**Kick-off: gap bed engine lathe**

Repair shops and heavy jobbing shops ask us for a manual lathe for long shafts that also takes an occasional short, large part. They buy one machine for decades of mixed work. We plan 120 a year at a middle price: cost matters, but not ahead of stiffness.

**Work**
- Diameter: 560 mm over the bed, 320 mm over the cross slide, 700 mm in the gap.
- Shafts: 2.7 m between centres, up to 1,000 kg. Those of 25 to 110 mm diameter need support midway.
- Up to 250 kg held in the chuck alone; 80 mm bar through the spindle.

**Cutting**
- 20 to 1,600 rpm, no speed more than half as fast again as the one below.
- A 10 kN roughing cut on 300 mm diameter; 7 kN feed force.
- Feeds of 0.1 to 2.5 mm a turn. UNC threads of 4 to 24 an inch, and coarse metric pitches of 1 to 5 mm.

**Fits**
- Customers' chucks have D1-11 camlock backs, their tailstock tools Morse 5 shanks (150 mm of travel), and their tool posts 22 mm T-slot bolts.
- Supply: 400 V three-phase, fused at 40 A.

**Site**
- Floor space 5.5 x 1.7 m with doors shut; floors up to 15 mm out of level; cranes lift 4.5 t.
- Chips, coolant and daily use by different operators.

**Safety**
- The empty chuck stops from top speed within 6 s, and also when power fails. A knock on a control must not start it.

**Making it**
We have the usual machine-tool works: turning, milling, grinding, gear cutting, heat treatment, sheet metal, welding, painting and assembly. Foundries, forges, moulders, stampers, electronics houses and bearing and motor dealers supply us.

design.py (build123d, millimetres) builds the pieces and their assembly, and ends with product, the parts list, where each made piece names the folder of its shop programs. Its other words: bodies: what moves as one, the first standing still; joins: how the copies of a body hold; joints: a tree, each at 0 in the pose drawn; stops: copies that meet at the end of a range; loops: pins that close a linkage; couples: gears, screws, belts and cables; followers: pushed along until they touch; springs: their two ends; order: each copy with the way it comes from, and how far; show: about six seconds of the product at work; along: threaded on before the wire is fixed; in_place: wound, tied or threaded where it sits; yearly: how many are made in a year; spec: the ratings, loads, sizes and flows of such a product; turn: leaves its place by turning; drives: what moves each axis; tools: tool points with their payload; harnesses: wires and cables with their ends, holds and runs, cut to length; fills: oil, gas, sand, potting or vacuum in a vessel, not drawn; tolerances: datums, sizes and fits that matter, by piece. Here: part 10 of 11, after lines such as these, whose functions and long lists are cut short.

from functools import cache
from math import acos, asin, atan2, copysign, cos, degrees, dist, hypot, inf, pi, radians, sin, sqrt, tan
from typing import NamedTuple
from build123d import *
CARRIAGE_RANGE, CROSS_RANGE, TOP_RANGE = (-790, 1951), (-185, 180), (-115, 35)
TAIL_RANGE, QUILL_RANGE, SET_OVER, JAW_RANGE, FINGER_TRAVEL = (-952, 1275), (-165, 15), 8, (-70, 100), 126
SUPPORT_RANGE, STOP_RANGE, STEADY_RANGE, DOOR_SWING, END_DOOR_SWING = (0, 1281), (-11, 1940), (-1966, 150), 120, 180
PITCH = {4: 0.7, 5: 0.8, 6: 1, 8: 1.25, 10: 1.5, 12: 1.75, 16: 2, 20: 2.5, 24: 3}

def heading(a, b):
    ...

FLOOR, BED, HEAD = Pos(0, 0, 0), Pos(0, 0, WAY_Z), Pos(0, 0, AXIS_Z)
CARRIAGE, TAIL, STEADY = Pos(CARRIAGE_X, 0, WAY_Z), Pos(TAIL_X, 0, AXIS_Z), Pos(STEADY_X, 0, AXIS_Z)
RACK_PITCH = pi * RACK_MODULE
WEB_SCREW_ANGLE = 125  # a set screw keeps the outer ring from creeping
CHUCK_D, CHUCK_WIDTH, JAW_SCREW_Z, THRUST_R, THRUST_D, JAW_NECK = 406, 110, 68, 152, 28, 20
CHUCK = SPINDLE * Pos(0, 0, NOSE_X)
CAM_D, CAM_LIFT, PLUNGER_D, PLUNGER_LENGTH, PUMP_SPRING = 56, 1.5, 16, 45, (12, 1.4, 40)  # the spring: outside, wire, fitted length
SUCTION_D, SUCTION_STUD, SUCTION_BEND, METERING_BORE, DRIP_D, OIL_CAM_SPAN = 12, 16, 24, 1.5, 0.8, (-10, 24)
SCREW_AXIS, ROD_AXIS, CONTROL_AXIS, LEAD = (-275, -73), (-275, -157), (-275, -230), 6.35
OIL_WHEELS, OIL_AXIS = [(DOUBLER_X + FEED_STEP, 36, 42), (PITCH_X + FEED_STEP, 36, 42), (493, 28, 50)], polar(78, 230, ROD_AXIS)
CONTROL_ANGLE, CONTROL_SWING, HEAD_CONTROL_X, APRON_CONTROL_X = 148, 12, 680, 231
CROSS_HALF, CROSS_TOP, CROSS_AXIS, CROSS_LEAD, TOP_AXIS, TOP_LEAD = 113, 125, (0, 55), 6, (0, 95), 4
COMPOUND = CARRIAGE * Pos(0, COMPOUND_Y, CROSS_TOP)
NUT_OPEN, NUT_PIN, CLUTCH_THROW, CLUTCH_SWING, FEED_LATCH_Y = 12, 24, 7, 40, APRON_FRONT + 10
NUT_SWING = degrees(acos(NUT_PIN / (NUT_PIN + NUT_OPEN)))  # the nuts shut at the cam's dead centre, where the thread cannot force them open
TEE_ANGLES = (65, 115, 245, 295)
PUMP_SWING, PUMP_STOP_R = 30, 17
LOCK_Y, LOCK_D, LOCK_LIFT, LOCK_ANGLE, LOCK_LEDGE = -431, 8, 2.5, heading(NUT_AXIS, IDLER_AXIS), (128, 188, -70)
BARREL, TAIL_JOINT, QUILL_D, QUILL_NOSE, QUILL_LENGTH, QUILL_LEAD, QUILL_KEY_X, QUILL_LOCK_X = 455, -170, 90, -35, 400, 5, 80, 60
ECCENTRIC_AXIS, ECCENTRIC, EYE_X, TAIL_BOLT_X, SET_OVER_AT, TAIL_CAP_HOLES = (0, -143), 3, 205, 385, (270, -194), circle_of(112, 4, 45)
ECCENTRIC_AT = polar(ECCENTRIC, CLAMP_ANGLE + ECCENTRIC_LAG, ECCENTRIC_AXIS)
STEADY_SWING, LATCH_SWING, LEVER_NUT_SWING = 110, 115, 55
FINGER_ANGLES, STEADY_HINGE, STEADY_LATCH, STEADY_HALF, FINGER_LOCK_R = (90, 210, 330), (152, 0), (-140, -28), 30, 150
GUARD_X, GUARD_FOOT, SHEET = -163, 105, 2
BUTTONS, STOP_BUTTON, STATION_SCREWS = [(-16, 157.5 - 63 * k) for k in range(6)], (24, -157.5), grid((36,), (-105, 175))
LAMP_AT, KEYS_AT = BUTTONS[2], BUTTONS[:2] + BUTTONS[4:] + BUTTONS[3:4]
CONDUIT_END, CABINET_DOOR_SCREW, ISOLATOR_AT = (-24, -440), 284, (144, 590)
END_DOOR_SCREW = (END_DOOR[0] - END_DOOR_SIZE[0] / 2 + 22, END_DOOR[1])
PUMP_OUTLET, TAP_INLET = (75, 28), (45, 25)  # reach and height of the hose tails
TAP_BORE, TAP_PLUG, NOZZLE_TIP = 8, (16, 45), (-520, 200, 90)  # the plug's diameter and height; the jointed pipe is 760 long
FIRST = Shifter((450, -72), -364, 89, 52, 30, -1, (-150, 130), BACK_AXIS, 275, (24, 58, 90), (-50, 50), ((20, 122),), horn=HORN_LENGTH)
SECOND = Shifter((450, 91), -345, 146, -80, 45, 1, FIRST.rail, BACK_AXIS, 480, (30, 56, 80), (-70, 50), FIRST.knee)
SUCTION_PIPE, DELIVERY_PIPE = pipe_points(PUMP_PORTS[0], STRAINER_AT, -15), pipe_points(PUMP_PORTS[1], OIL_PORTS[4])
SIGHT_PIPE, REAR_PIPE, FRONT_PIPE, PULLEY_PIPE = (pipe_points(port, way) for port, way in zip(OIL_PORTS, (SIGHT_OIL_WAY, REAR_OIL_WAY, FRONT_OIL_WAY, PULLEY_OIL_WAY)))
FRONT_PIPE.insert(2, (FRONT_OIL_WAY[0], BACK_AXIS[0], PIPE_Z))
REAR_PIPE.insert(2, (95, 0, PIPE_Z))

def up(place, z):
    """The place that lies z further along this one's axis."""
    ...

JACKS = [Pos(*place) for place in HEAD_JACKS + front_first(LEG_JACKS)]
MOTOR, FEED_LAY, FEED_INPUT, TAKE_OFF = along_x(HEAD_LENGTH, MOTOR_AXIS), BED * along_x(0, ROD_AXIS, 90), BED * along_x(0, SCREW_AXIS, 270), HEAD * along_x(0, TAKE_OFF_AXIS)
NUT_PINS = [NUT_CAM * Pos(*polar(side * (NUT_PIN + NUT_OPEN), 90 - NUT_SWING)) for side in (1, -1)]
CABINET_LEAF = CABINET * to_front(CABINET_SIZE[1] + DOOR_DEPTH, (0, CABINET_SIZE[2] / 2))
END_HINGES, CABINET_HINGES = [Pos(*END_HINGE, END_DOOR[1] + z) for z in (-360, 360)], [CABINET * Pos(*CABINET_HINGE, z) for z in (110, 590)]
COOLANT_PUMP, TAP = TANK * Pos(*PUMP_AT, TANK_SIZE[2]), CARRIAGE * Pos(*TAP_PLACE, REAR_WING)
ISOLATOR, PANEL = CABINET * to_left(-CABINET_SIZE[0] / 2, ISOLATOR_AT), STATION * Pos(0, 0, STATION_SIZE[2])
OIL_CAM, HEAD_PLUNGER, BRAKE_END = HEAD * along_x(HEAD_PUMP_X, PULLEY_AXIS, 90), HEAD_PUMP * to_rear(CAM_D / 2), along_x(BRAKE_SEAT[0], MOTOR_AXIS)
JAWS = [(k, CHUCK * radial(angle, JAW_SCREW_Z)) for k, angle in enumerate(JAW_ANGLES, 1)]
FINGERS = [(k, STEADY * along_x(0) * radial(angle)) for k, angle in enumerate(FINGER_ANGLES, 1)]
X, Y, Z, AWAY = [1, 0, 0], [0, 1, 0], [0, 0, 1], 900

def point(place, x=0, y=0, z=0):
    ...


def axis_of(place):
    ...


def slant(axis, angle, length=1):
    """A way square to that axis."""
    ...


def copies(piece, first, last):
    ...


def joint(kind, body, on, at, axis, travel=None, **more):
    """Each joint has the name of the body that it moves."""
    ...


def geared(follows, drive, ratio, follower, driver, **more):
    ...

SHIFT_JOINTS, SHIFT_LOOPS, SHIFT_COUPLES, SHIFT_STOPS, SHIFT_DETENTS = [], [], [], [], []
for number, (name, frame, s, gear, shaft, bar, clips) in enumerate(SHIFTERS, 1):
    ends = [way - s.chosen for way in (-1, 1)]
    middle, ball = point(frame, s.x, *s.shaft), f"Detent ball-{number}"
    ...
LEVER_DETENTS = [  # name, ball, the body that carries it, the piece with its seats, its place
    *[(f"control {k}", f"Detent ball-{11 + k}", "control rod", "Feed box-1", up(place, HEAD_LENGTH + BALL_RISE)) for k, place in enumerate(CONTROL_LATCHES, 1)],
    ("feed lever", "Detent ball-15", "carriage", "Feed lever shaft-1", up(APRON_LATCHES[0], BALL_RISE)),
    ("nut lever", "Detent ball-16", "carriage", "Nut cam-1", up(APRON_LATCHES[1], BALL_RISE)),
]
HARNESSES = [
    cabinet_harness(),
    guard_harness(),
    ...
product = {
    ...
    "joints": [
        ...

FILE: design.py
        joint("hinge", "swing bolt", "steady", point(STEADY, 0, *STEADY_LATCH), X, (0, LATCH_SWING), after={"latch nut": 1800}),
        joint("screw", "latch nut", "swing bolt", point(STEADY, 0, STEADY_LATCH[0], 35), Z, (0, 1800), pitch=1.75),
        joint("hinge", "steady top", "steady", point(STEADY, 0, *STEADY_HINGE), X, (-STEADY_SWING, 0), after={"latch nut": 1800, "swing bolt": LATCH_SWING}),
        # a finger steadies work from 20 to 130 across over its first 56; beyond that it is only screwed out for a new tip
        *[joint("screw", f"finger {k}", "steady" if k > 1 else "steady top", point(place, z=165), axis_of(place), (0, 360 * FINGER_TRAVEL / 3.5), pitch=3.5, comes_out=True) for k, place in FINGERS],
        # doors and switches
        joint("screw", "end door screw", "frame", [GUARD_X + 3, *END_DOOR_SCREW], [-1, 0, 0], (0, 2520), pitch=1.25, comes_out=True),
        joint("hinge", "end door", "frame", point(END_HINGES[0]), Z, (-END_DOOR_SWING, 0), after={"end door screw": 2520}),
        joint("screw", "cabinet door screw", "frame", point(CABINET_LEAF, CABINET_DOOR_SCREW, 0, 21), Y, (0, 2520), pitch=1.25, comes_out=True),
        joint("hinge", "cabinet door", "frame", point(CABINET_HINGES[0]), Z, (0, DOOR_SWING), after={"cabinet door screw": 2520}),
        joint("hinge", "isolator", "frame", point(ISOLATOR), X, (0, 90), holds_by=["Isolator body-1", "Isolator knob-1"]),
        *[joint("slide", f"button {k}", "frame", point(PANEL, *place, 5), axis_of(PANEL), (-3, 0)) for k, place in enumerate(KEYS_AT, 1)],
        joint("slide", "stop button", "frame", point(PANEL, *STOP_BUTTON, 5), axis_of(PANEL), (-3, 0)),
    ],
    "loops": [
        *SHIFT_LOOPS,
        *[{"between": ["nut lever", nut], "type": "slot", "at": point(pin, z=5), "axis": Y, "along": slant("Y", NUT_SWING)} for nut, pin in zip(("upper nut", "lower nut"), NUT_PINS)],
        {"between": ["tail clamp", "clamp lever"], "type": "slot", "at": point(TAIL, EYE_X, *ECCENTRIC_AT), "axis": X, "along": Y},
    ],
    "couples": [
        geared("back shaft", "spindle", -72 / 18, "Second cluster-1", "Bull gear-1"),
        geared("pulley shaft", "back shaft", -45 / 45, "Pulley shaft gear-1", "First cluster-1"),
        {"follows": "output shaft", "drive": "pulley shaft", "between": ["Pulley-1", "Pulley-2"], "belt": "V belt-1"},
        {"follows": "jockey", "drive": "pulley shaft", "between": ["Jockey roller-1", "Pulley-2"], "belt": "V belt-1", "crossed": True},  # it runs on the belts' backs
        geared("lay shaft", "output shaft", -69 / 21, "Lay gear 21-1", "Coarse cluster-1"),
        geared("clutch shaft", "lay shaft", -55 / 35, "Fine cluster-1", "Lay gear 55-1"),
        geared("take-off shaft", "spindle", -64 / 48, "Reverse gear-1", "Spindle feed gear-1"),
        geared("reverse idler", "spindle", -64 / 24, "Reverse idler-1", "Spindle feed gear-1"),
        geared("change idler", "take-off shaft", -24 / 120, "Change idler-1", "Change pinion-1"),
        geared("feed input", "change idler", -120 / 96, "Change wheel-1", "Change idler-1"),
        geared("feed lay", "feed input", -28 / 56, "Feed gear 56-1", "Doubler cluster-1"),
        geared("feed output", "feed lay", -36 / 48, "Pitch cluster-1", "Feed gear 36-1"),
        geared("feed rod", "feed output", -34 / 50, "Feed rod gear-1", "Slip gear-1"),
        geared("oil wheel 1", "feed lay", -42 / 36, "Oil wheel 36-1", "Feed gear 42-2"),
        geared("oil wheel 2", "feed lay", -42 / 36, "Oil wheel 36-2", "Feed gear 42-1"),
        geared("oil wheel 3", "feed rod", -50 / 28, "Oil wheel 28-1", "Feed rod gear-1"),
        geared("sleeve gear", "feed rod", 1, "Key 8x7x22-1", "Feed rod-1"),
        geared("worm", "sleeve gear", -30 / 50, "Worm-1", "Sleeve gear-1"),
        geared("wormwheel", "worm", 1 / 40, "Wormwheel-1", "Worm-1"),
        geared("rack pinion", "carriage", -360 / (18 * RACK_PITCH), "Rack pinion-1", "Rack-1"),
        geared("handwheel", "rack pinion", -64 / 18, "Handwheel shaft-1", "Rack gear-1"),
        geared("long feed pinion", "rack pinion", -64 / 24, "Long feed pinion-1", "Rack gear-1"),
        geared("cross screw", "cross slide", 360 / CROSS_LEAD, "Cross screw-1", "Cross nut-1", left=True),
        geared("cross idler", "cross screw", -18 / 52, "Cross idler-1", "Cross screw-1"),
        geared("cross feed gear", "cross idler", -36 / 64, "Cross feed gear-1", "Cross idler-1"),
        geared("top screw", "top slide", 360 / TOP_LEAD, "Top screw-1", "Top nut-1"),
        geared("rear clamp", "lever nut", -PITCH[20] / 360, "Clamp stud-1", "Lever nut-1"),
        geared("quill screw", "quill", 360 / QUILL_LEAD, "Quill screw-1", "Quill nut-1", left=True),
        *[geared(f"jaw screw {k}", f"jaw {k}", 360 / 6, f"Jaw screw-{k}", f"Chuck jaw-{k}", left=True) for k, _ in JAWS],
        # forks take their gears along, and the control rod's keyway its levers
        *SHIFT_COUPLES,
        geared("clutch fork", "feed lever", -CLUTCH_THROW / CLUTCH_SWING, "Clutch fork-1", "Dowel 6x36-9"),
        geared("feed clutch", "clutch fork", 1, "Feed clutch-1", "Clutch fork-1"),
        geared("apron lever", "control rod", 1, "Set screw M8x12-7", "Control rod-1"),
        geared("support lever", "control rod", 1, "Set screw M8x12-8", "Control rod-1"),
    ],
    "followers": [
        *SHIFT_DETENTS,
        *[{"joint": f"{name} detent", "between": [ball, seats], "toward": -1} for name, ball, _, seats, _ in LEVER_DETENTS],
        {"joint": "pump plunger", "between": ["Oil pump plunger-1", "Pump eccentric-1"], "toward": 1},
        {"joint": "interlock", "between": ["Interlock pin-1", "Nut cam-1"], "toward": -1},
        {"joint": "upper catch", "between": ["Detent ball-17", "Drag rod-1"], "toward": -1},
        {"joint": "lower catch", "between": ["Detent ball-18", "Drag rod-1"], "toward": -1},
        {"joint": "head plunger", "between": ["Head plunger-1", "Oil cam-1"], "toward": -1},
    ],
    "springs": [
        {"copy": "Plunger spring-1", "from": ["head plunger", point(HEAD_PLUNGER, z=PLUNGER_LENGTH)], "to": ["frame", point(HEAD_PLUNGER, z=PLUNGER_LENGTH + PUMP_SPRING[2])]},
    ],
    "fills": [
        *[{"in": vessel, "of": "mineral oil", "litres": litres} for vessel, litres in (("Head pedestal-1", 20), ("Headstock-1", 30), ("Feed box-1", 6), ("Apron-1", 6.5))],  # ISO VG 46
        {"in": "Coolant tank-1", "of": "water", "litres": 60},
    ],
    "stops": [
        *SHIFT_STOPS,
        *[{"joint": "control rod", "at": end, "between": ["Head control hub-1", "Dowel 10x24-21"]} for end in (-CONTROL_SWING, CONTROL_SWING)],
        {"joint": "carriage", "at": CARRIAGE_RANGE[0], "between": ["Rear keep plate-1", "Cap screw M10x30-1"]},
        {"joint": "carriage", "at": CARRIAGE_RANGE[1], "between": ["Thread dial housing-1", "Bed stop-1"]},
        {"joint": "support", "at": SUPPORT_RANGE[0], "between": ["Rod support-1", "Dowel 10x24-24"]},
        *[{"joint": "cross slide", "at": end, "between": ["Cross nut-1", "Saddle-1"]} for end in CROSS_RANGE],
        *[{"joint": "top slide", "at": end, "between": ["Top slide-1", "Top nut-1"]} for end in TOP_RANGE],
        {"joint": "quill", "at": QUILL_RANGE[0], "between": ["Quill-1", "Set screw M10x16-1"]},
        {"joint": "quill", "at": QUILL_RANGE[1], "between": ["Live centre body-1", "Quill screw-1"]},  # one more turn pushes the centre out
        *[{"joint": "tail body", "at": end, "between": ["Tailstock body-1", "Tailstock base-1"]} for end in (-SET_OVER, SET_OVER)],
        *[{"joint": f"jaw {k}", "at": JAW_RANGE[0], "between": [f"Chuck jaw-{k}", f"Chuck jaw-{k % 4 + 1}"]} for k, _ in JAWS],
        *[{"joint": "pump lever", "at": end, "between": ["Lever hub-7", "Dowel 6x36-12"]} for end in (-PUMP_SWING, 0)],
        {"joint": "steady", "at": STEADY_RANGE[0], "between": ["Steady base-1", "Grip-3"]},
        {"joint": "steady top", "at": -STEADY_SWING, "between": ["Steady top-1", "Steady base-1"]},
        {"joint": "nut lever", "at": 0, "between": ["Half nut-1", "Apron-1"]},
        {"joint": "nut lever", "at": NUT_SWING, "between": ["Nut cam-1", "Dowel 10x24-22"]},
    ],
    # racks, feed box and gap block are set and screwed down first; their dowel holes are then reamed through both pieces
    "tolerances": {"together": [["Bed", "Rack"], ["Bed", "Feed box"], ["Bed", "Gap block"], ["Gap block", "Gap rack"]]},
    "harnesses": HARNESSES,
    "drives": [
        # below 71 rpm the spindle is rated at this same torque, not at full power
        {"joint": "spindle", "by": ["Motor case-1", "Motor shaft-1"], "rated": 1800, "peak": 3600, "speed": 6 * 1800, "brake": True},
    ],
    "tools": [
        {"on": "Chuck body-1", "at": point(CHUCK, z=CHUCK_WIDTH), "payload_kg": 300},
        {"on": "Top slide-1", "at": point(COMPOUND, -80, 0, 145), "payload_kg": 30},
    ],
    "spec": {
        "size": [4729, 1372, 1635],
        "grams": 3400000,
        "volts": 400,
        "watts": 15000,
        "mates": [["Quill-1", "MT5 socket"], ["Top slide-1", "T-slot 22"], ["Spindle-1", "D1-11 nose"], ["Spindle-1", "metric 100 socket"], ["Head pedestal-1", "IEC 160 B5 bell", point(MOTOR), X]],
        "work": [
            {"drive": "carriage", "by": "motor", "out": "carriage", "travel": CARRIAGE_RANGE[1] - CARRIAGE_RANGE[0], "newtons": 8000, "rated": 11000},
            {"drive": "cross slide", "by": "motor", "out": "cross slide", "travel": CROSS_RANGE[1] - CROSS_RANGE[0], "newtons": 6000, "rated": 7000},
            {"drive": "top screw", "by": "hand", "out": "top slide", "travel": TOP_RANGE[1] - TOP_RANGE[0], "newtons": 1500},
            {"drive": "quill screw", "by": "arm", "out": "quill", "travel": QUILL_RANGE[1] - QUILL_RANGE[0], "newtons": 10000},
        ],
        "loads": [{"joint": "spindle", "newton_metres": 1800}, {"on": "Top slide-1", "newtons": 12000, "way": [0, 0, -1], "at": point(COMPOUND, -80, 0, 145)}],
        "flows": [
            {"of": "water", "bar": 0.4, "in": point(TAP, 0, TAP_INLET[0] - 2, TAP_INLET[1]), "out": point(TAP * Pos(NOZZLE_TIP), z=2), "open": {"coolant tap": 90}, "shut": {"coolant tap": 0}, "bore": 6},
            *[{"of": "oil", "bar": 1, "in": point(up(HEAD, 1), *DELIVERY_PIPE[0]), "out": point(up(HEAD, 1), *pipe[-1]), "bore": bore} for pipe, bore in ((REAR_PIPE, METERING_BORE), (PULLEY_PIPE, METERING_BORE), (FRONT_PIPE, 3))],
        ],
    },
    "order": [
        # gearbox in the head pedestal
        {"put": ["Head pedestal-1"]},
        *[{"group": f"jack {k}", "steps": [{"put": [f"Levelling screw-{k}"]}, {"put": [f"Thin nut M24-{k}"], "from": [0, 0, -1], "travel": AWAY}]} for k in range(1, len(JACKS) + 1)],
        {"put": ["@jack 1", "@jack 2"], "path": [[0, 0, 31], [0, -900, 0]]},
        {"group": "coarse crank", "steps": [
            {"put": ["Coarse crank-1"]},
            {"put": ["Dowel 10x24-13"], "from": [0, 1, 0], "travel": AWAY},
        ]},
        {"put": ["@coarse crank"], "from": [0, 1, 0], "travel": AWAY},
        {"group": "coarse tube", "steps": [{"put": ["Coarse tube-1"]}, {"put": ["O-ring 28x2-1"], "from": [0, -1, 0], "travel": AWAY}]},
        {"put": ["@coarse tube"], "from": [0, -1, 0], "travel": AWAY},
        {"put": ["Set screw M8x12-5"], "path": [[-30, 0, 0], [0, 900, 0]]},
        {"put": ["Coarse hub-1"], "from": [0, -1, 0], "travel": AWAY},
        {"put": ["Short handle-1"], "path": [slant("Y", 80, 40), [0, -900, 0]]},
        {"put": [*copies("Outer ring 6207", 1, 3), *copies("Inner ring 6207", 1, 3)], "from": [-1, 0, 0], "travel": AWAY},
        {"put": ["Coarse fork-1"], "from": [0, 1, 0], "travel": AWAY},
        {"put": ["Speed rail-1"], "from": [-1, 0, 0], "travel": AWAY},
        {"put": ["Detent body-1", "Detent ball-1"], "path": [[0, -20, 0], [0, 0, 35], [0, 900, 0]]},
        {"put": ["Dowel 6x36-14", "Dowel 6x36-15"], "from": [0, 1, 0], "travel": AWAY},
        {"put": ["Small spacer-3"], "from": [0, 1, 0], "travel": AWAY},
        {"group": "fine crank", "steps": [
            {"put": ["Long crank-1"]},
            {"put": ["Dowel 10x24-14"], "from": [0, 1, 0], "travel": AWAY},
        ]},
        {"put": ["@fine crank"], "from": [0, 1, 0], "travel": AWAY},
        {"group": "speed lever shaft", "steps": [{"put": ["Speed lever shaft-1"]}, {"put": ["O-ring 16x2-1"], "from": [0, -1, 0], "travel": AWAY}]},
        {"put": ["@speed lever shaft"], "from": [0, -1, 0], "travel": AWAY},
        {"put": ["Dowel 6x36-1"], "path": [slant("Y", 35.1, 40), [0, 900, 0]]},
        {"put": ["Speed hub-1"], "from": [0, -1, 0], "travel": AWAY},
        {"group": "coarse lay gears", "steps": [
            {"put": ["Lay gear 50-1"]},
            {"put": ["Lay spacer-1"], "from": [1, 0, 0], "travel": AWAY},
            {"put": ["Lay gear 21-1"], "from": [1, 0, 0], "travel": AWAY},
            {"put": ["Lay spacer-2"], "from": [1, 0, 0], "travel": AWAY},
            {"put": ["Lay gear 35-1"], "from": [1, 0, 0], "travel": AWAY},
        ]},
        {"put": ["@coarse lay gears"], "path": [[0, 0, -90], [0, 900, 0]]},
        {"group": "fine cluster", "steps": [
            {"put": ["Fine cluster-1"]},
            {"put": ["Fine fork-1"], "from": slant("X", 155), "travel": AWAY},
        ]},
        {"put": ["@fine cluster"], "from": [0, 1, 0], "travel": AWAY},
        {"put": ["Speed rail-2"], "from": [-1, 0, 0], "travel": AWAY},
        {"put": ["Detent body-2", "Detent ball-2"], "path": [[0, -20, 0], [0, 0, 60], [0, 900, 0]]},
        {"put": ["Dowel 6x36-16", "Dowel 6x36-17"], "from": [0, 1, 0], "travel": AWAY},
        {"put": ["Clutch shaft-1"], "from": [-1, 0, 0], "travel": AWAY},
        {"group": "fine lay gears", "steps": [
            {"put": ["Lay gear 55-1"]},
            {"put": ["Lay spacer-3"], "from": [1, 0, 0], "travel": AWAY},
            {"put": ["Lay gear 45-1"], "from": [1, 0, 0], "travel": AWAY},
            {"put": ["Lay spacer-4"], "from": [1, 0, 0], "travel": AWAY},
            {"put": ["Lay gear 50-2"], "from": [1, 0, 0], "travel": AWAY},
        ]},
        {"put": ["@fine lay gears"], "path": [[0, 0, 30], [0, 900, 0]]},
        {"put": ["Lay shaft-1"], "from": [-1, 0, 0], "travel": AWAY},
        {"put": ["Coarse cluster-1"], "path": [slant("X", 342, 7), slant("X", 337.8, 50), [0, 900, 0]]},
        {"put": ["Output shaft-1"], "from": [-1, 0, 0], "travel": AWAY},
        {"put": [*copies("Outer ring 6207", 4, 5), *copies("Inner ring 6207", 4, 5), "Outer ring 22207-1", "Inner ring 22207-1"], "from": [-1, 0, 0], "travel": AWAY},
        {"put": ["Brake flange-1", "Blind cap-1", "Bearing housing-1"], "from": [-1, 0, 0], "travel": AWAY},
        {"put": [*copies("Cap screw M6x16", 1, 8), *copies("Cap screw M8x25", 31, 34)], "from": [-1, 0, 0], "travel": AWAY},
        {"put": ["Shaft seal 35x52x8-1", "Shaft seal 45x62x8-1"], "from": [-1, 0, 0], "travel": AWAY},
        {"put": ["Sealing cap 52x8-1", "Sealing cap 52x8-2"], "path": [[30, 0, 0], [0, 900, 0]]},
        {"put": ["Shaft seal 35x52x8-2"], "from": [1, 0, 0], "travel": AWAY},
        *[{"put": [key], "from": [0, 1, 0], "travel": AWAY} for key in copies("Key 10x8x36", 1, 3)],
        {"put": ["Brake body-1", "Brake hub-1"], "from": [-1, 0, 0], "travel": AWAY},
        {"put": copies("Cap screw M8x120", 1, 3), "from": [-1, 0, 0], "travel": AWAY},
        {"put": ["Pulley washer-4"], "from": [-1, 0, 0], "travel": AWAY},
        {"put": ["Lock washer M12-6"], "from": [-1, 0, 0], "travel": AWAY},
        {"put": ["Hex bolt M12x40-6"], "from": [-1, 0, 0], "travel": AWAY},
        {"put": ["Clutch drum-1", "Clutch rotor-1"], "from": [1, 0, 0], "travel": AWAY},
        {"put": ["Set screw M8x12-1"], "path": [[0, 0, 70], [0, 900, 0]]},
        {"put": ["Motor case-1", "Motor shaft-1"], "from": [1, 0, 0], "travel": AWAY},
        {"put": ["Hex bolt M16x40-1", "Hex bolt M16x40-2"], "path": [[42, 0, 0], [0, -900, 0]]},
        {"put": ["Hex bolt M16x40-3", "Hex bolt M16x40-4"], "path": [[42, 0, 0], [0, 900, 0]]},
        {"put": ["Gearbox gasket-1"], "from": [0, 1, 0], "travel": AWAY},
        {"group": "gearbox cover", "steps": [
            {"put": ["Gearbox cover-1"]},
            {"put": copies("Tie bridge", 1, 5), "from": [0, 1, 0], "travel": AWAY},
        ]},
        {"put": ["@gearbox cover"], "from": [0, 1, 0], "travel": AWAY},
        {"put": [*copies("Cap screw M8x25", 15, 30), "Oil plug-1", "Oil plug-2", "Sight glass-1", "Clutch brush-1"], "from": [0, 1, 0], "travel": AWAY},
        {"put": ["@jack 3", "@jack 4"], "path": [[0, 0, 31], [0, 900, 0]]},
        # supply box, legs, pan and bed
        {"group": "supply box", "steps": [
            {"put": ["Supply box-1"]},
            {"put": ["Supply box end-1"], "from": [0, 0, -1], "travel": AWAY},
            {"put": copies("Earth stud", 3, 7), "from": [0, 0, 1], "travel": AWAY},
            {"put": ["Supply box end-2"], "from": [0, 0, 1], "travel": AWAY},
            {"put": copies("Box spacer", 1, 4), "from": [-1, 0, 0], "travel": AWAY},
        ]},
        {"put": ["@supply box"], "from": [0, -1, 0], "travel": AWAY},
        {"put": copies("Cap screw M10x55", 3, 6), "path": [[100, 0, 0], [0, -900, 0]]},
        {"put": ["Transformer-1"], "path": [[0, 0, 20], [0, -AWAY, 0]]},
        {"put": copies("Nut M6", 1, 4), "path": [[0, 0, 180], [0, -900, 0]]},
        {"put": ["Gland M20-8"], "path": [[0, 10, 0], [0, 0, 900]]},
        {"put": ["Gland nut M20-8"], "path": [[0, -12, 0], [40, 0, 0], [0, -900, 0]]},
        {"put": copies("Dowel 10x24", 1, 2), "path": [[20, 0, 0], [0, 0, AWAY]]},
        {"group": "pan on its legs", "steps": [
            {"put": ["Chip pan-1"]},
            {"put": ["Tail chip pan-1"], "from": [1, 0, 0], "travel": AWAY},
            {"put": ["Pan end-1"], "from": [-1, 0, 0], "travel": AWAY},
            {"put": ["Pan end-2"], "from": [1, 0, 0], "travel": AWAY},
            *[{"put": copies("Pan collar", 1, 6)[k::2], "from": [0, 0, 1], "travel": AWAY} for k in (0, 1)],
            {"put": ["Tie bridge-6"], "from": [0, 0, -1], "travel": AWAY},
            {"put": copies("Tie bridge", 7, 14), "from": [0, 1, 0], "travel": AWAY},
            {"put": copies("Cap screw M6x16", 55, 56), "from": [0, -1, 0], "travel": AWAY},
            {"put": copies("Nut M6", 12, 13), "path": [[0, 40, 0], [0, 0, AWAY]]},
            {"put": ["Middle pedestal-1", "Middle pedestal-2", "Tail pedestal-1"], "from": [0, 0, -1], "travel": AWAY},
            {"put": [*copies("Cap screw M8x16", 1, 6), *copies("Neck seal", 1, 3)], "from": [0, 0, 1], "travel": AWAY},
        ]},
        {"put": ["@pan on its legs"], "from": [1, 0, 0], "travel": AWAY},
        {"put": ["@jack 5", "@jack 6", "@jack 7"], "path": [[0, 0, 31], [0, -900, 0]]},
        {"put": ["@jack 8", "@jack 9", "@jack 10"], "path": [[0, 0, 31], [0, 900, 0]]},
        {"put": ["Bed-1"], "from": [0, 0, 1], "travel": AWAY},
        {"put": copies("Cap screw M16x60", 1, 6), "path": [[0, 0, 90], [0, -900, 0]]},
        {"put": copies("Cap screw M16x60", 7, 14), "path": [[0, 0, 90], [0, 900, 0]]},
        {"put": ["Cap screw M16x60-15", "Cap screw M16x60-16"], "from": [0, 0, 1], "travel": AWAY},
        {"put": ["Gap block-1"], "from": [0, 0, 1], "travel": AWAY},
        {"put": ["Dowel 12x60-1", "Dowel 12x60-2", *copies("Cap screw M16x60", 17, 20)], "from": [0, 0, 1], "travel": AWAY},
        {"put": ["Cap screw M10x30-1"], "from": [0, 1, 0], "travel": AWAY},
        {"put": ["Gap rack-1"], "from": [0, -1, 0], "travel": AWAY},
        {"put": ["Rack-1"], "from": [0, -1, 0], "travel": AWAY},
        {"put": ["Rack-2"], "from": [0, -1, 0], "travel": AWAY},
        {"put": ["Rack-3"], "from": [0, -1, 0], "travel": AWAY},
        {"put": ["Dowel 10x24-24"], "from": [0, -1, 0], "travel": AWAY},
        {"put": [*copies("Cap screw M8x25", 1, 14), *copies("Dowel 10x24", 3, 10)], "from": [0, -1, 0], "travel": AWAY},
        # headstock
        {"put": ["Headstock-1"], "from": [0, 0, 1], "travel": AWAY},
        {"put": copies("Cap screw M20x80", 1, 4), "from": [0, 0, 1], "travel": AWAY},
        {"put": ["Take off bush-1"], "path": [[-40, 0, 0], [0, 0, 900]]},
        {"group": "reverse gear", "steps": [
            {"put": ["Reverse gear-1"]},
            {"put": ["Reverse fork-1"], "from": slant("X", 220), "travel": AWAY},
        ]},
        {"put": ["@reverse gear"], "from": [0, 0, 1], "travel": AWAY},
        {"put": ["Reverse rail-1"], "from": [-1, 0, 0], "travel": AWAY},
        {"put": ["Detent body-3", "Detent ball-3"], "path": [[0, -20, 0], [0, 0, 900]]},
        {"put": ["E-clip 12-1", "E-clip 12-2"], "path": [[0, 0, 30], [0, 20, 0], [0, 0, 900]]},
        {"put": ["Take off shaft-1"], "from": [-1, 0, 0], "travel": AWAY},
        {"put": ["Take off bush-2"], "from": [-1, 0, 0], "travel": AWAY},
        {"put": ["Shaft seal 20x30x7-4"], "from": [-1, 0, 0], "travel": AWAY},
        {"group": "reverse idler", "steps": [
            {"put": ["Reverse idler-1"]},
            {"put": ["Outer ring 6004-7", "Inner ring 6004-7"], "from": [-1, 0, 0], "travel": AWAY},
            {"put": ["Outer ring 6004-8", "Inner ring 6004-8"], "from": [1, 0, 0], "travel": AWAY},
        ]},
        {"put": ["@reverse idler"], "from": [0, 0, 1], "travel": AWAY},
        {"put": copies("Small spacer", 1, 2), "from": [0, 0, 1], "travel": AWAY},
        {"put": ["Idler axle-1"], "from": [-1, 0, 0], "travel": AWAY},
        {"group": "reverse crank", "steps": [
            {"put": ["Middle crank-4"]},
            {"put": ["Dowel 10x24-15"], "from": [0, 1, 0], "travel": AWAY},
        ]},
        {"put": ["@reverse crank"], "path": [[0, -12, 0], [0, 0, 900]]},
        {"put": ["Crank washer-1"], "from": [0, 0, 1], "travel": AWAY},
        {"group": "reverse lever shaft", "steps": [{"put": ["Reverse lever shaft-1"]}, {"put": ["O-ring 16x2-4"], "from": [0, -1, 0], "travel": AWAY}]},
        {"put": ["@reverse lever shaft"], "from": [0, -1, 0], "travel": AWAY},
        {"put": ["Dowel 6x36-2"], "path": [slant("Y", 325.2, 45), [0, 0, 900]]},
        {"put": ["Outer ring 6207-6", "Outer ring 6207-7", "Inner ring 6207-6", "Inner ring 6207-7"], "path": [[40, 0, 0], [0, 0, 900]]},
        {"group": "middle bearing", "steps": [
            {"put": ["Middle sleeve-1"]},
            {"put": ["Needle bearing-1"], "from": [-1, 0, 0], "travel": AWAY},
            {"put": ["Set screw M6x12-11"], "from": [0, 0, 1], "travel": AWAY},
        ]},
        {"put": ["@middle bearing"], "from": [1, 0, 0], "travel": AWAY},
        {"put": ["Set screw M8x30-7"], "from": slant("X", WEB_SCREW_ANGLE), "travel": AWAY},
        {"put": ["Pulley shaft gear-1"], "path": [[10, 0, 0], [0, 0, 900]]},
        {"put": ["Oil cam-1"], "path": [[-12, 0, 0], [0, 0, 900]]},
        {"put": ["Pulley shaft-1"], "from": [1, 0, 0], "travel": AWAY},
        {"put": ["Pulley spacer-3"], "from": [-1, 0, 0], "travel": AWAY},
        {"put": ["Bearing spacer-2"], "from": [-1, 0, 0], "travel": AWAY},
        {"put": ["Outer ring 22207-2", "Inner ring 22207-2"], "from": [-1, 0, 0], "travel": AWAY},
        {"put": ["Set screw M8x12-3"], "from": [0, 0, 1], "travel": AWAY},
        {"group": "head pump", "steps": [
            {"put": ["Head pump-1"]},
            {"put": ["Plunger spring-1"], "from": [0, -1, 0], "travel": AWAY},
            {"put": ["Head plunger-1"], "from": [0, -1, 0], "travel": AWAY},
            {"put": ["Suction valve-1", "Delivery valve-1"], "from": [0, 0, 1], "travel": AWAY},
        ]},
        {"put": ["@head pump"], "from": [0, 0, 1], "travel": AWAY},
        {"put": ["Cap screw M6x45-1", "Cap screw M6x45-2"], "from": [0, 0, 1], "travel": AWAY},
        {"put": ["Outer ring 6024-1", "Inner ring 6024-1"], "from": [1, 0, 0], "travel": AWAY},
        {"put": ["Spindle feed gear-1"], "path": [slant("X", 73, 30), [0, 0, 900]]},
        {"group": "spindle gears", "steps": [
            {"put": ["Bull gear-1"]},
            {"put": ["High gear-1"], "from": [-1, 0, 0], "travel": AWAY},
            {"put": ["Lock nut KMFE26-1"], "from": [-1, 0, 0], "travel": AWAY},
        ]},
        {"put": ["@spindle gears"], "from": [0, 0, 1], "travel": AWAY},
        {"group": "first cluster", "steps": [
            {"put": ["First cluster-1"]},
            {"put": ["First fork-1"], "from": slant("X", 150), "travel": AWAY},
        ]},
        {"put": ["@first cluster"], "from": [0, 0, 1], "travel": AWAY},
        {"group": "first crank", "steps": [
            {"put": ["Middle crank-1"]},
            {"put": ["Dowel 10x24-16"], "from": [0, 1, 0], "travel": AWAY},
        ]},
        {"put": ["@first crank"], "path": [[0, -12, 0], [0, 0, 900]]},
        {"group": "second cluster", "steps": [
            {"put": ["Second cluster-1"]},
            {"put": ["Second fork-1"], "from": slant("X", 150), "travel": AWAY},
        ]},
        {"put": ["@second cluster"], "path": [slant("X", 10, 10), [0, 0, 900]]},
        {"group": "second crank", "steps": [
            {"put": ["Long crank-2"]},
            {"put": ["Dowel 10x24-17"], "from": [0, 1, 0], "travel": AWAY},
        ]},
        {"put": ["@second crank"], "path": [[0, -12, 0], [0, 0, 900]]},
        {"put": ["Crank washer-2"], "from": [0, 0, 1], "travel": AWAY},
        {"put": ["Crank washer-3"], "from": [0, 0, 1], "travel": AWAY},
        {"group": "first lever shaft", "steps": [{"put": ["First lever shaft-1"]}, {"put": ["O-ring 16x2-2"], "from": [0, -1, 0], "travel": AWAY}]},
        {"group": "second lever shaft", "steps": [{"put": ["Second lever shaft-1"]}, {"put": ["O-ring 16x2-3"], "from": [0, -1, 0], "travel": AWAY}]},
        {"put": ["@first lever shaft", "@second lever shaft"], "from": [0, -1, 0], "travel": AWAY},
        {"put": ["Dowel 6x36-3"], "path": [slant("Y", FIRST.swing, 110), [0, 0, 900]]},
        {"put": ["Dowel 6x36-4"], "path": [slant("Y", -SECOND.swing, 45), [0, 0, 900]]},
        {"put": ["Range rail-1"], "from": [-1, 0, 0], "travel": AWAY},
        {"put": ["Detent body-4", "Detent ball-4"], "path": [[0, -20, 0], [0, 0, 900]]},
        {"put": ["Detent body-5", "Detent ball-5"], "path": [[0, -20, 0], [0, 0, 900]]},
        {"put": copies("E-clip 12", 3, 6), "from": [0, 0, 1], "travel": AWAY},
        {"put": ["Back shaft-1"], "from": [1, 0, 0], "travel": AWAY},
        {"put": ["Outer ring 6207-8", "Outer ring 22207-3", "Inner ring 6207-8", "Inner ring 22207-3"], "from": [1, 0, 0], "travel": AWAY},
        {"put": ["Blind cap-2", "Deep cap-1"], "from": [1, 0, 0], "travel": AWAY},
        {"put": copies("Cap screw M6x16", 9, 16), "from": [1, 0, 0], "travel": AWAY},
        {"group": "spindle", "steps": [
            {"put": ["Spindle-1"]},
            {"put": ["Front cap-1"], "from": [-1, 0, 0], "travel": AWAY},
            {"put": ["Outer ring 32028-1", "Inner ring 32028-1"], "from": [-1, 0, 0], "travel": AWAY},
            {"put": ["Key 32x18x180-1"], "from": slant("X", 17), "travel": AWAY},
        ]},
        {"put": ["@spindle"], "from": [1, 0, 0], "travel": AWAY},
        {"put": copies("Cap screw M8x25", 39, 44), "from": [1, 0, 0], "travel": AWAY},
        {"put": ["Set screw M8x12-2"], "path": [slant("X", 17, 25), [0, 0, 900]]},
        {"put": ["Outer ring 32024-1", "Inner ring 32024-1"], "from": [-1, 0, 0], "travel": AWAY},
        {"put": ["Lock nut KMFE24-1"], "from": [-1, 0, 0], "travel": AWAY},
        {"put": ["Rear cap-1"], "from": [-1, 0, 0], "travel": AWAY},
        {"put": copies("Cap screw M8x25", 45, 48), "from": [-1, 0, 0], "travel": AWAY},
        {"put": ["Bearing housing-2"], "from": [-1, 0, 0], "travel": AWAY},
        {"put": [*copies("Cap screw M8x25", 35, 38), "Shaft seal 45x62x8-2"], "from": [-1, 0, 0], "travel": AWAY},
        {"put": ["Front panel-1"], "from": [0, -1, 0], "travel": AWAY},
        {"put": copies("Button screw M4x8", 29, 36), "from": slant("X", 174), "travel": AWAY},
        {"put": ["Range hub-1", "Lever hub-1", "Lever hub-2", "Speed plate-1", "Rating plate-1"], "from": [0, -1, 0], "travel": AWAY},
        {"put": ["Short handle-2"], "path": [slant("Y", 89, 52), [0, -900, 0]]},
        {"put": ["Long handle-1"], "path": [slant("Y", 146, 40), [0, -900, 0]]},
        {"put": ["Long handle-2"], "path": [slant("Y", 146, 40), [0, -900, 0]]},
        {"put": ["Sight glass-2", "Sight glass-3"], "from": [0, -1, 0], "travel": AWAY},
        {"put": ["Oil plug-3"], "from": [0, 1, 0], "travel": AWAY},
        {"group": "manifold", "steps": [
            {"put": ["Manifold-1"]},
            {"put": ["Set screw M8x12-4"], "from": [0, 1, 0], "travel": AWAY},
            {"put": copies("Pipe union", 1, 5), "from": [0, 0, 1], "travel": AWAY},
        ]},
        {"put": ["@manifold"], "from": [0, 0, 1], "travel": AWAY},
        {"put": ["Cap screw M6x16-17", "Cap screw M6x16-18"], "from": [0, 0, 1], "travel": AWAY},
        {"group": "suction pipe", "steps": [{"put": ["Suction pipe-1"]}, {"put": ["Strainer-1"], "from": [0, 0, -1], "travel": AWAY}]},
        {"put": ["@suction pipe"], "from": [0, 0, 1], "travel": AWAY},
        {"put": ["Delivery pipe-1", "Sight pipe-1", "Rear pipe-1", "Front pipe-1", "Pulley pipe-1"], "from": [0, 0, 1], "travel": AWAY},
        {"put": ["Lid gasket-1"], "from": [0, 0, 1], "travel": AWAY},
        {"put": ["Headstock lid-1"], "from": [0, 0, 1], "travel": AWAY},
        {"put": [*copies("Cap screw M8x25", 49, 56), "Oil plug-4"], "from": [0, 0, 1], "travel": AWAY},
        # feed box
        {"put": ["Dowel 10x24-11", "Dowel 10x24-12"], "from": [0, -1, 0], "travel": AWAY},
        {"put": copies("O-ring 16x2", 8, 9), "from": [0, -1, 0], "travel": AWAY},
        {"put": ["Feed box-1"], "from": [0, -1, 0], "travel": AWAY},
        {"put": copies("Hex bolt M12x40", 8, 11), "from": [0, -1, 0], "travel": AWAY},
        {"put": ["Outer ring 6004-1", "Outer ring 6004-2", "Inner ring 6004-1", "Inner ring 6004-2"], "from": [-1, 0, 0], "travel": AWAY},

        {"put": ["Feed gear 42-1"], "path": [[-10, 0, 0], [0, -900, 0]]},
        {"put": ["Feed spacer-1"], "from": [0, -1, 0], "travel": AWAY},
        {"put": ["Feed gear 36-1"], "from": [0, -1, 0], "travel": AWAY},
        {"put": ["Feed spacer-2"], "from": [0, -1, 0], "travel": AWAY},
        {"put": ["Feed gear 48-1"], "from": [0, -1, 0], "travel": AWAY},
        {"put": ["Feed spacer-5"], "from": [-1, 0, 0], "travel": AWAY},
        {"put": ["Feed gear 56-1"], "path": [[12, 0, 0], [0, -900, 0]]},
        {"put": ["Feed gear 42-2"], "path": [[-10, 0, 0], [0, -900, 0]]},
        {"put": ["Feed spacer-3"], "from": [0, -1, 0], "travel": AWAY},
        {"put": ["Feed gear 28-1"], "from": [0, -1, 0], "travel": AWAY},
        {"put": ["Feed spacer-4"], "from": [0, -1, 0], "travel": AWAY},
        {"put": ["Feed lay shaft-1"], "from": [-1, 0, 0], "travel": AWAY},  # its bearings are pressed against a drift in the coupling's bore
        {"put": ["Outer ring 6004-6", "Inner ring 6004-6"], "from": [-1, 0, 0], "travel": AWAY},
        {"put": ["Outer ring 6004-4", "Inner ring 6004-4"], "from": [1, 0, 0], "travel": AWAY},
        {"put": ["Feed rod gear-1"], "path": [[10, 0, 0], [0, -900, 0]]},
        {"put": ["Oil wheel 36-1", "Oil wheel 36-2", "Oil wheel 28-1"], "path": [slant("X", heading(ROD_AXIS, OIL_AXIS), 8), [0, -900, 0]]},
        {"put": ["Oil wheel axle-1"], "from": [-1, 0, 0], "travel": AWAY},
        {"put": copies("E-clip 12", 13, 18), "from": [0, -1, 0], "travel": AWAY},
        {"group": "doubler", "steps": [
            {"put": ["Doubler cluster-1"]},
            {"put": ["Doubler fork-1"], "from": slant("X", 214), "travel": AWAY},
        ]},
        {"put": ["@doubler"], "path": [[15, 0, 0], [0, -900, 0]]},
        {"put": ["Feed input shaft-1"], "from": [-1, 0, 0], "travel": AWAY},
        {"put": ["Outer ring 6004-5", "Inner ring 6004-5"], "from": [-1, 0, 0], "travel": AWAY},
        {"put": ["Outer ring 6004-3", "Inner ring 6004-3"], "from": [1, 0, 0], "travel": AWAY},
        {"group": "pitch cluster", "steps": [
            {"put": ["Pitch cluster-1"]},
            {"put": ["Pitch fork-1"], "from": slant("X", 214), "travel": AWAY},
        ]},
        {"put": ["@pitch cluster"], "path": [[15, 0, 0], [0, -900, 0]]},
        {"group": "slip gear", "steps": [
            {"put": ["Slip gear-1"]},
            {"put": ["Outlet fork-1"], "from": slant("X", 214), "travel": AWAY},
        ]},
        {"put": ["@slip gear"], "path": [[15, 0, 0], [0, -900, 0]]},
        {"put": ["Feed rail-1"], "from": [-1, 0, 0], "travel": AWAY},
        {"put": ["Detent body-6", "Detent ball-6"], "from": [0, -1, 0], "travel": AWAY},
        {"put": ["Detent body-7", "Detent ball-7"], "from": [0, -1, 0], "travel": AWAY},
        {"put": ["Detent body-8", "Detent ball-8"], "from": [0, -1, 0], "travel": AWAY},
        {"put": copies("E-clip 12", 7, 12), "from": [0, -1, 0], "travel": AWAY},
        {"put": ["Feed output shaft-1"], "from": [1, 0, 0], "travel": AWAY},
        {"put": ["Quadrant cap-1", "Feed cap-1"], "from": [-1, 0, 0], "travel": AWAY},
        {"put": [*copies("Cap screw M6x16", 19, 26), "Shaft seal 20x30x7-1", "Shaft seal 20x30x7-2", "Oil plug-5", "Oil plug-6"], "from": [-1, 0, 0], "travel": AWAY},
        {"put": ["Coupling bush-1", "Coupling bush-2", "Shaft seal 20x30x7-3"], "from": [1, 0, 0], "travel": AWAY},
        {"group": "leadscrew coupling", "steps": [{"put": ["Leadscrew coupling-1"]}, {"put": ["O-ring 36x2-1"], "from": [-1, 0, 0], "travel": AWAY}]},
        {"group": "feed rod coupling", "steps": [{"put": ["Feed rod coupling-1"]}, {"put": ["O-ring 36x2-2"], "from": [-1, 0, 0], "travel": AWAY}]},
        {"put": ["@leadscrew coupling", "@feed rod coupling"], "from": [1, 0, 0], "travel": AWAY},
        {"group": "feed cover", "steps": [
            {"put": ["Feed cover-1"]},
            {"group": "doubler lever shaft", "steps": [{"put": ["Selector shaft-1"]}, {"put": ["O-ring 16x2-5"], "from": [0, -1, 0], "travel": AWAY}]},
            {"group": "pitch knob shaft", "steps": [{"put": ["Pitch knob shaft-1"]}, {"put": ["O-ring 16x2-6"], "from": [0, -1, 0], "travel": AWAY}]},
            {"group": "outlet lever shaft", "steps": [{"put": ["Selector shaft-2"]}, {"put": ["O-ring 16x2-7"], "from": [0, -1, 0], "travel": AWAY}]},
            {"put": ["@doubler lever shaft", "@pitch knob shaft", "@outlet lever shaft"], "from": [0, -1, 0], "travel": AWAY},
            {"put": ["Middle crank-2", "Middle crank-3", "Middle crank-5"], "from": [0, 1, 0], "travel": AWAY},
            {"put": ["Dowel 6x36-5"], "path": [slant("Y", 144.8, 40), [0, 900, 0]]},
            {"put": ["Dowel 6x36-6"], "path": [[40, 0, 0], [0, 900, 0]]},
            {"put": ["Dowel 6x36-7"], "path": [slant("Y", 34.8, 40), [0, 900, 0]]},
            {"put": copies("Dowel 10x24", 18, 20), "from": [0, 1, 0], "travel": AWAY},
            {"put": ["Lever hub-3", "Lever hub-4", "Pitch knob-1"], "from": [0, -1, 0], "travel": AWAY},
            {"put": ["Short handle-3"], "path": [slant("Y", 61, 40), [0, -900, 0]]},
            {"put": ["Short handle-4"], "path": [slant("Y", 48, 40), [0, -900, 0]]},
            {"put": ["Dowel 6x36-8"], "path": [[0, 0, 45], [0, -900, 0]]},
            {"put": ["Sight glass-4", "Feed plate-1"], "from": [0, -1, 0], "travel": AWAY},
        ]},
        {"put": ["Feed gasket-1"], "from": [0, -1, 0], "travel": AWAY},
        {"put": ["@feed cover"], "from": [0, -1, 0], "travel": AWAY},
        {"put": copies("Cap screw M6x16", 27, 34), "from": [0, -1, 0], "travel": AWAY},
        {"put": ["Speed lever-1"], "from": slant("Y", 126), "travel": AWAY},
        # saddle and apron
        {"put": ["Saddle-1"], "from": [0, 0, 1], "travel": AWAY},
        {"put": ["Rear keep plate-1"], "from": [0, 1, 0], "travel": AWAY},
        {"put": copies("Cap screw M10x30", 4, 7), "path": [[0, 0, -40], [0, 900, 0]]},
        {"put": ["Front keep plate-1"], "from": [0, -1, 0], "travel": AWAY},
        {"put": copies("Cap screw M8x25", 57, 59), "path": [[0, 0, -40], [0, -900, 0]]},
        {"put": ["Carriage clamp-1"], "from": [0, -1, 0], "travel": AWAY},
        {"put": ["Hex bolt M16x80-1"], "from": [0, 0, 1], "travel": AWAY},
        {"put": ["Vee wiper-1", "Vee wiper-2", "Flat wiper-1", "Flat wiper-2"], "from": [0, 0, 1], "travel": AWAY},
        {"put": copies("Cap screw M6x16", 35, 38), "path": [[-30, 0, 0], [0, 0, 900]]},
        {"put": copies("Cap screw M6x16", 39, 42), "path": [[30, 0, 0], [0, 0, 900]]},
        {"put": ["Cross nut-1"], "from": [0, 0, 1], "travel": AWAY},
        {"put": ["Cross screw-1"], "from": [0, -1, 0], "travel": AWAY},
        {"group": "apron", "steps": [
            {"put": ["Apron-1"]},
            {"group": "sleeve gear", "steps": [
                {"put": ["Sleeve gear-1"]},
                {"put": ["Key 8x7x22-1"], "from": [1, 0, 0], "travel": AWAY},
            ]},
            {"put": ["@sleeve gear"], "from": [0, 0, 1], "travel": AWAY},
            {"put": ["Apron bush-1"], "path": [[-56, 0, 0], [0, 0, 900]]},
            {"put": ["Apron bush-3", "Control rod tube-1"], "from": [-1, 0, 0], "travel": AWAY},
            {"put": ["Oil plug-11"], "from": [0, 0, -1], "travel": AWAY},
            {"group": "worm", "steps": [
                {"put": ["Worm-1"]},
                {"put": ["Bush 20x24x20-2"], "from": [-1, 0, 0], "travel": AWAY},
                {"put": ["Bush 20x24x20-3"], "from": [1, 0, 0], "travel": AWAY},
            ]},
            {"put": ["@worm"], "path": [slant("X", 204, 9), [0, -18, 0], [0, 0, 900]]},
            {"put": ["Worm axle-1"], "from": [1, 0, 0], "travel": AWAY},
            {"group": "feed clutch", "steps": [
                {"put": ["Clutch sleeve shaft-1"]},
                {"put": ["Feed clutch-1"], "from": [0, -1, 0], "travel": AWAY},
                {"put": ["Long feed pinion-1"], "from": [0, -1, 0], "travel": AWAY},
                {"put": ["Cross feed gear-1"], "from": [0, 1, 0], "travel": AWAY},
                {"put": ["Key 8x7x22-2"], "from": [1, 0, 0], "travel": AWAY},
                {"put": ["Wormwheel-1"], "from": [0, 1, 0], "travel": AWAY},
            ]},
            {"put": ["@feed clutch"], "from": [0, 0, 1], "travel": AWAY},
            {"put": ["Clutch axle-1"], "from": [0, -1, 0], "travel": AWAY},
            {"put": ["Rack gear-1"], "path": [slant("Y", 171.1, 8), [0, 0, 900]]},
            {"put": ["Pinion collar-1"], "from": [0, 0, 1], "travel": AWAY},
            {"put": ["Coupling bush-3"], "from": [0, 1, 0], "travel": AWAY},
            {"put": ["Rack pinion-1"], "from": [0, 1, 0], "travel": AWAY},
            {"put": ["Set screw M8x12-14"], "from": [0, 0, 1], "travel": AWAY},
            {"put": ["Cross idler-1"], "path": [slant("Y", 122.3, 12), [0, 0, 900]]},
            {"put": ["Clutch fork-1"], "path": [slant("Y", 122.3, 45), [0, 0, 900]]},
            {"put": ["Feed lever shaft-1"], "from": [0, -1, 0], "travel": AWAY},
            {"put": ["Dowel 6x36-9"], "from": [0, 0, 1], "travel": AWAY},
            {"put": ["E-clip 12-19"], "from": [0, 0, 1], "travel": AWAY},
            {"group": "lower nut", "steps": [{"put": ["Half nut-1"]}, {"put": ["Dowel 10x24-23"], "from": [0, -1, 0], "travel": AWAY}]},
            {"group": "upper nut", "steps": [{"put": ["Half nut-2"]}, {"put": ["Dowel 10x24-22"], "from": [0, -1, 0], "travel": AWAY}]},
            {"put": ["@lower nut"], "from": [0, 0, 1], "travel": AWAY},
            {"put": ["@upper nut"], "from": [0, 0, 1], "travel": AWAY},
            {"put": ["Nut cam-1"], "path": [[0, -11, 0], [0, 0, 900]]},
            {"put": ["Crank washer-4"], "from": [0, 0, 1], "travel": AWAY},
            {"put": ["Nut lever shaft-1"], "from": [0, -1, 0], "travel": AWAY},
            {"put": ["Dowel 6x36-10"], "from": [0, 0, 1], "travel": AWAY},
            {"put": ["Oil pump body-1", "Oil pump plunger-1"], "from": [0, 0, 1], "travel": AWAY},
            {"put": ["Sump pipe-1"], "path": [[0, 0, -6], [0, -40, 0], [0, 0, 900]]},
            {"put": ["Way pipe-1"], "path": [[-6, 0, 0], [0, 0, 900]]},
            {"group": "interlock", "steps": [{"put": ["Interlock guide-1"]}, {"put": ["Interlock pin-1"], "from": slant("Y", LOCK_ANGLE), "travel": AWAY}]},
            {"put": ["@interlock"], "path": [[0, 0, 0.5], slant("Y", LOCK_ANGLE - 90, 20), [0, 0, 900]]},
            {"put": ["Cap screw M6x45-3", "Cap screw M6x45-4"], "from": [0, 0, 1], "travel": AWAY},
            {"put": ["Pump eccentric-1"], "from": [0, 0, 1], "travel": AWAY},
            {"put": ["Nut lever shaft-2"], "from": [0, -1, 0], "travel": AWAY},
            {"put": ["Dowel 6x36-11"], "from": [0, 0, 1], "travel": AWAY},
            {"put": ["Detent body-15", "Detent ball-15"], "from": [0, 0, 1], "travel": AWAY},
            {"put": ["Detent body-16", "Detent ball-16"], "from": [1, 0, 0], "travel": AWAY},
            {"put": ["Dowel 6x36-12"], "from": [0, -1, 0], "travel": AWAY},
            {"put": ["Lever hub-5", "Lever hub-6", "Lever hub-7"], "from": [0, -1, 0], "travel": AWAY},
            {"put": ["Apron handle-1"], "path": [slant("Y", 289, 40), [0, -900, 0]]},
            {"put": ["Apron handle-2"], "path": [slant("Y", 141, 40), [0, -900, 0]]},
            {"put": ["Nut handle-1"], "path": [slant("Y", 17, 40), [0, -900, 0]]},
            {"put": ["Handwheel shaft-1"], "from": [0, -1, 0], "travel": AWAY},
            {"put": ["Wheel carrier-1"], "from": [0, -1, 0], "travel": AWAY},
            {"put": [*copies("Cap screw M8x16", 15, 17), "Sight glass-5", *copies("Oil plug", 7, 10)], "from": [0, -1, 0], "travel": AWAY},
            {"put": ["Detent body-17", "Detent ball-17"], "from": [0, 0, 1], "travel": AWAY},
            {"put": ["Detent body-18", "Detent ball-18"], "from": [0, 0, -1], "travel": AWAY},
            {"put": ["Oiler-15"], "from": [-1, 0, 0], "travel": AWAY},
            {"put": ["Dial sleeve-1"], "from": [0, -1, 0], "travel": AWAY},
            {"put": ["Set screw M6x12-7"], "from": slant("Y", 74), "travel": AWAY},
            {"put": ["O-ring 36x2-3"], "from": [0, -1, 0], "travel": AWAY},
            {"put": ["Apron dial-1"], "from": [0, -1, 0], "travel": AWAY},
            {"put": ["Key 6x6x18-1"], "from": slant("Y", 254), "travel": AWAY},
            {"put": ["Handwheel-1"], "from": [0, -1, 0], "travel": AWAY},
            {"put": ["End washer-3"], "from": [0, -1, 0], "travel": AWAY},
            {"put": ["Cap screw M8x16-18", "Grip-1"], "from": [0, -1, 0], "travel": AWAY},
        ]},
        {"put": ["@apron"], "path": [[0, 0, -30], [0, -900, 0]]},
        {"put": copies("Cap screw M12x80", 5, 8), "from": [0, 0, 1], "travel": AWAY},
        {"group": "thread dial", "steps": [
            {"put": ["Thread dial housing-1"]},
            {"put": ["Thread dial-1"], "from": [0, 0, 1], "travel": AWAY},
            {"put": ["Thread dial wheel-1"], "from": [0, 0, -1], "travel": AWAY},
        ]},
        {"put": ["@thread dial"], "path": [[30, 0, 0], [0, 0, 100], [0, -900, 0]]},
        {"put": ["Cap screw M10x30-17", "Cap screw M10x30-18"], "path": [[40, 0, 0], [0, 0, 900]]},
        {"put": ["Bed stop-1"], "from": [0, 0, 1], "travel": AWAY},
        {"put": ["Bed stop jaw-1"], "path": [[100, 0, 0], [0, -900, 0]]},
        {"put": ["Cap screw M10x55-1", "Cap screw M10x55-2"], "from": [0, 0, 1], "travel": AWAY},
        # the long shafts
        {"put": ["Dowel 10x24-21"], "path": [[20, 0, 0], [0, -AWAY, 0]]},
        {"group": "control hub", "steps": [
            {"put": ["Head control hub-1"]},
            {"put": [*copies("Detent body", 12, 14), *copies("Detent ball", 12, 14)], "from": [1, 0, 0], "travel": AWAY},
        ]},
        {"put": ["@control hub"], "path": [[12, 0, 0], [0, -AWAY, 0]]},
        {"put": ["Apron control hub-1"], "path": [[0, 0, -80], [0, -900, 0]]},
        {"put": ["Apron bush-2"], "path": [[100, 0, 0], [0, -900, 0]]},
        {"group": "rod support", "steps": [
            {"put": ["Rod support-1"]},
            {"put": ["Drag rod-1"], "from": [-1, 0, 0], "travel": AWAY},
            {"put": ["Support control hub-1"], "from": [1, 0, 0], "travel": AWAY},
            {"put": ["Control collar-1"], "from": [-1, 0, 0], "travel": AWAY},
        ]},
        {"put": ["@rod support"], "from": [0, -1, 0], "travel": AWAY},
        {"put": ["Leadscrew-1", "Feed rod-1", "Control rod-1"], "from": [1, 0, 0], "travel": 4700},
        {"put": ["Shear pin-1"], "from": [0, -1, 0], "travel": AWAY},
        {"put": ["Detent body-11", "Detent ball-11"], "path": [slant("X", 30, 19), [0, 0, 20], [0, -AWAY, 0]]},
        {"put": ["Detent body-10", "Detent ball-10"], "path": [slant("X", 270, 14.8), [0, -AWAY, 0]]},
        {"put": ["Detent body-9", "Detent ball-9"], "path": [slant("X", 150, 19), [0, -AWAY, 0]]},
        {"put": ["Set screw M8x12-6"], "path": [[0, 22, 0], [0, 0, -40], [0, -900, 0]]},
        {"put": ["Set screw M8x12-7", "Set screw M8x12-8"], "path": [[0, 22, 0], [0, 0, -70], [0, -900, 0]]},
        {"put": ["Set screw M8x12-9"], "path": [slant("X", 120, 14), [0, -900, 0]]},
        {"put": ["Control handle-1"], "from": slant("X", 143), "travel": AWAY},
        {"put": ["Control handle-2"], "from": slant("X", 156), "travel": AWAY},
        {"put": ["Ball knob 32-1"], "from": slant("X", 143), "travel": AWAY},
        {"put": ["Ball knob 32-2"], "from": slant("X", 156), "travel": AWAY},
        {"put": ["Apron control handle-1"], "path": [[0, 0, -34], [0, -100, 0], [-600, 0, 0], [0, -900, 0]]},
        {"put": ["Ball knob 32-3"], "from": slant("X", 189), "travel": AWAY},
        {"put": ["Thrust bearing-1"], "from": [1, 0, 0], "travel": AWAY},
        {"put": ["End bracket-1"], "from": [1, 0, 0], "travel": AWAY},
        {"put": copies("Cap screw M12x80", 1, 4), "from": [0, -1, 0], "travel": AWAY},
        {"put": ["Thrust bearing-2"], "from": [1, 0, 0], "travel": AWAY},
        {"put": ["Lock nut KMFE6-1"], "from": [1, 0, 0], "travel": AWAY},
        # slides
        {"group": "cross slide", "steps": [
            {"put": ["Cross slide-1"]},
            *[{"put": [f"Tee bolt M12x50-{k}"], "turn": {"at": point(COMPOUND), "axis": Z, "angle": (270 - TEE_ANGLES[k - 1]) % 360 - 180}, "from": [0, 0, -1], "travel": 120} for k in (3, 4, 1, 2)],
        ]},
        {"put": ["@cross slide"], "from": [0, 1, 0], "travel": AWAY},
        {"put": ["Cross gib-1"], "from": [0, 1, 0], "travel": AWAY},
        {"put": copies("Set screw M8x30", 1, 4), "path": [[50, 0, 0], [0, 0, 900]]},
        {"put": ["Cap screw M10x30-8", "Cap screw M10x30-9"], "from": [0, 0, 1], "travel": AWAY},
        {"put": ["Thrust bearing-3"], "from": [0, -1, 0], "travel": AWAY},
        {"put": ["Cross bracket-1"], "from": [0, -1, 0], "travel": AWAY},
        {"put": ["Cap screw M10x30-10", "Cap screw M10x30-11"], "from": [0, -1, 0], "travel": AWAY},
        {"put": ["Small thrust bearing-2"], "from": [0, -1, 0], "travel": AWAY},
        {"put": ["Crank washer-6"], "from": [0, -1, 0], "travel": AWAY},
        {"put": ["Dial sleeve-2"], "from": [0, -1, 0], "travel": AWAY},
        {"put": ["Set screw M6x12-8"], "from": slant("Y", 125), "travel": AWAY},
        {"put": ["O-ring 36x2-4"], "from": [0, -1, 0], "travel": AWAY},
        {"put": ["Cross dial-1"], "from": [0, -1, 0], "travel": AWAY},
        {"put": ["Key 6x6x18-2"], "path": [slant("Y", 305, 20), [0, -900, 0]]},
        {"put": ["Cross crank-1"], "from": [0, -1, 0], "travel": AWAY},
        {"put": ["End washer-4"], "from": [0, -1, 0], "travel": AWAY},
        {"put": ["Cap screw M8x16-19", "Grip-2"], "from": [0, -1, 0], "travel": AWAY},
        {"group": "compound", "steps": [
            {"put": ["Swivel-1"]},
            {"group": "top slide", "steps": [
                {"put": ["Top slide-1"]},
                {"put": ["Top nut-1"], "from": [0, 0, -1], "travel": AWAY},
            ]},
            {"put": ["@top slide"], "from": [1, 0, 0], "travel": AWAY},
            {"put": ["Cap screw M10x30-12"], "from": [0, 0, -1], "travel": AWAY},
        ]},
        {"put": ["@compound"], "from": [0, 0, 1], "travel": AWAY},
        {"put": copies("Nut M12", 6, 9), "from": [0, 0, 1], "travel": AWAY},
        {"put": ["Top gib-1"], "from": [-1, 0, 0], "travel": AWAY},
        {"put": copies("Set screw M8x12", 11, 13), "from": [0, 1, 0], "travel": AWAY},
        {"put": ["Top screw-1"], "from": [1, 0, 0], "travel": AWAY},
        {"put": ["Top end plate-1"], "from": [1, 0, 0], "travel": AWAY},
        {"put": ["Cap screw M6x16-43", "Cap screw M6x16-44"], "from": [1, 0, 0], "travel": AWAY},
        {"put": ["Small thrust bearing-1"], "from": [1, 0, 0], "travel": AWAY},
        {"put": ["Dial sleeve-3"], "from": [1, 0, 0], "travel": AWAY},
        {"put": ["Set screw M6x12-9"], "path": [[0, 0, -30], [0, -900, 0]]},
        {"put": ["O-ring 36x2-5"], "from": [1, 0, 0], "travel": AWAY},
        {"put": ["Top dial-1"], "from": [1, 0, 0], "travel": AWAY},
        {"put": ["Top crank-1"], "from": [1, 0, 0], "travel": AWAY},
        {"put": ["Dowel 6x36-13"], "from": [0, -1, 0], "travel": AWAY},
        {"put": ["Small grip-1", "Small grip-2"], "from": [1, 0, 0], "travel": AWAY},
        {"group": "splash shield", "steps": [
            {"put": ["Splash shield-1"]},
            {"put": ["Shield arm-1", "Shield arm-2"], "from": [0, 1, 0], "travel": AWAY},
        ]},
        {"put": ["@splash shield"], "from": [0, 1, 0], "travel": AWAY},
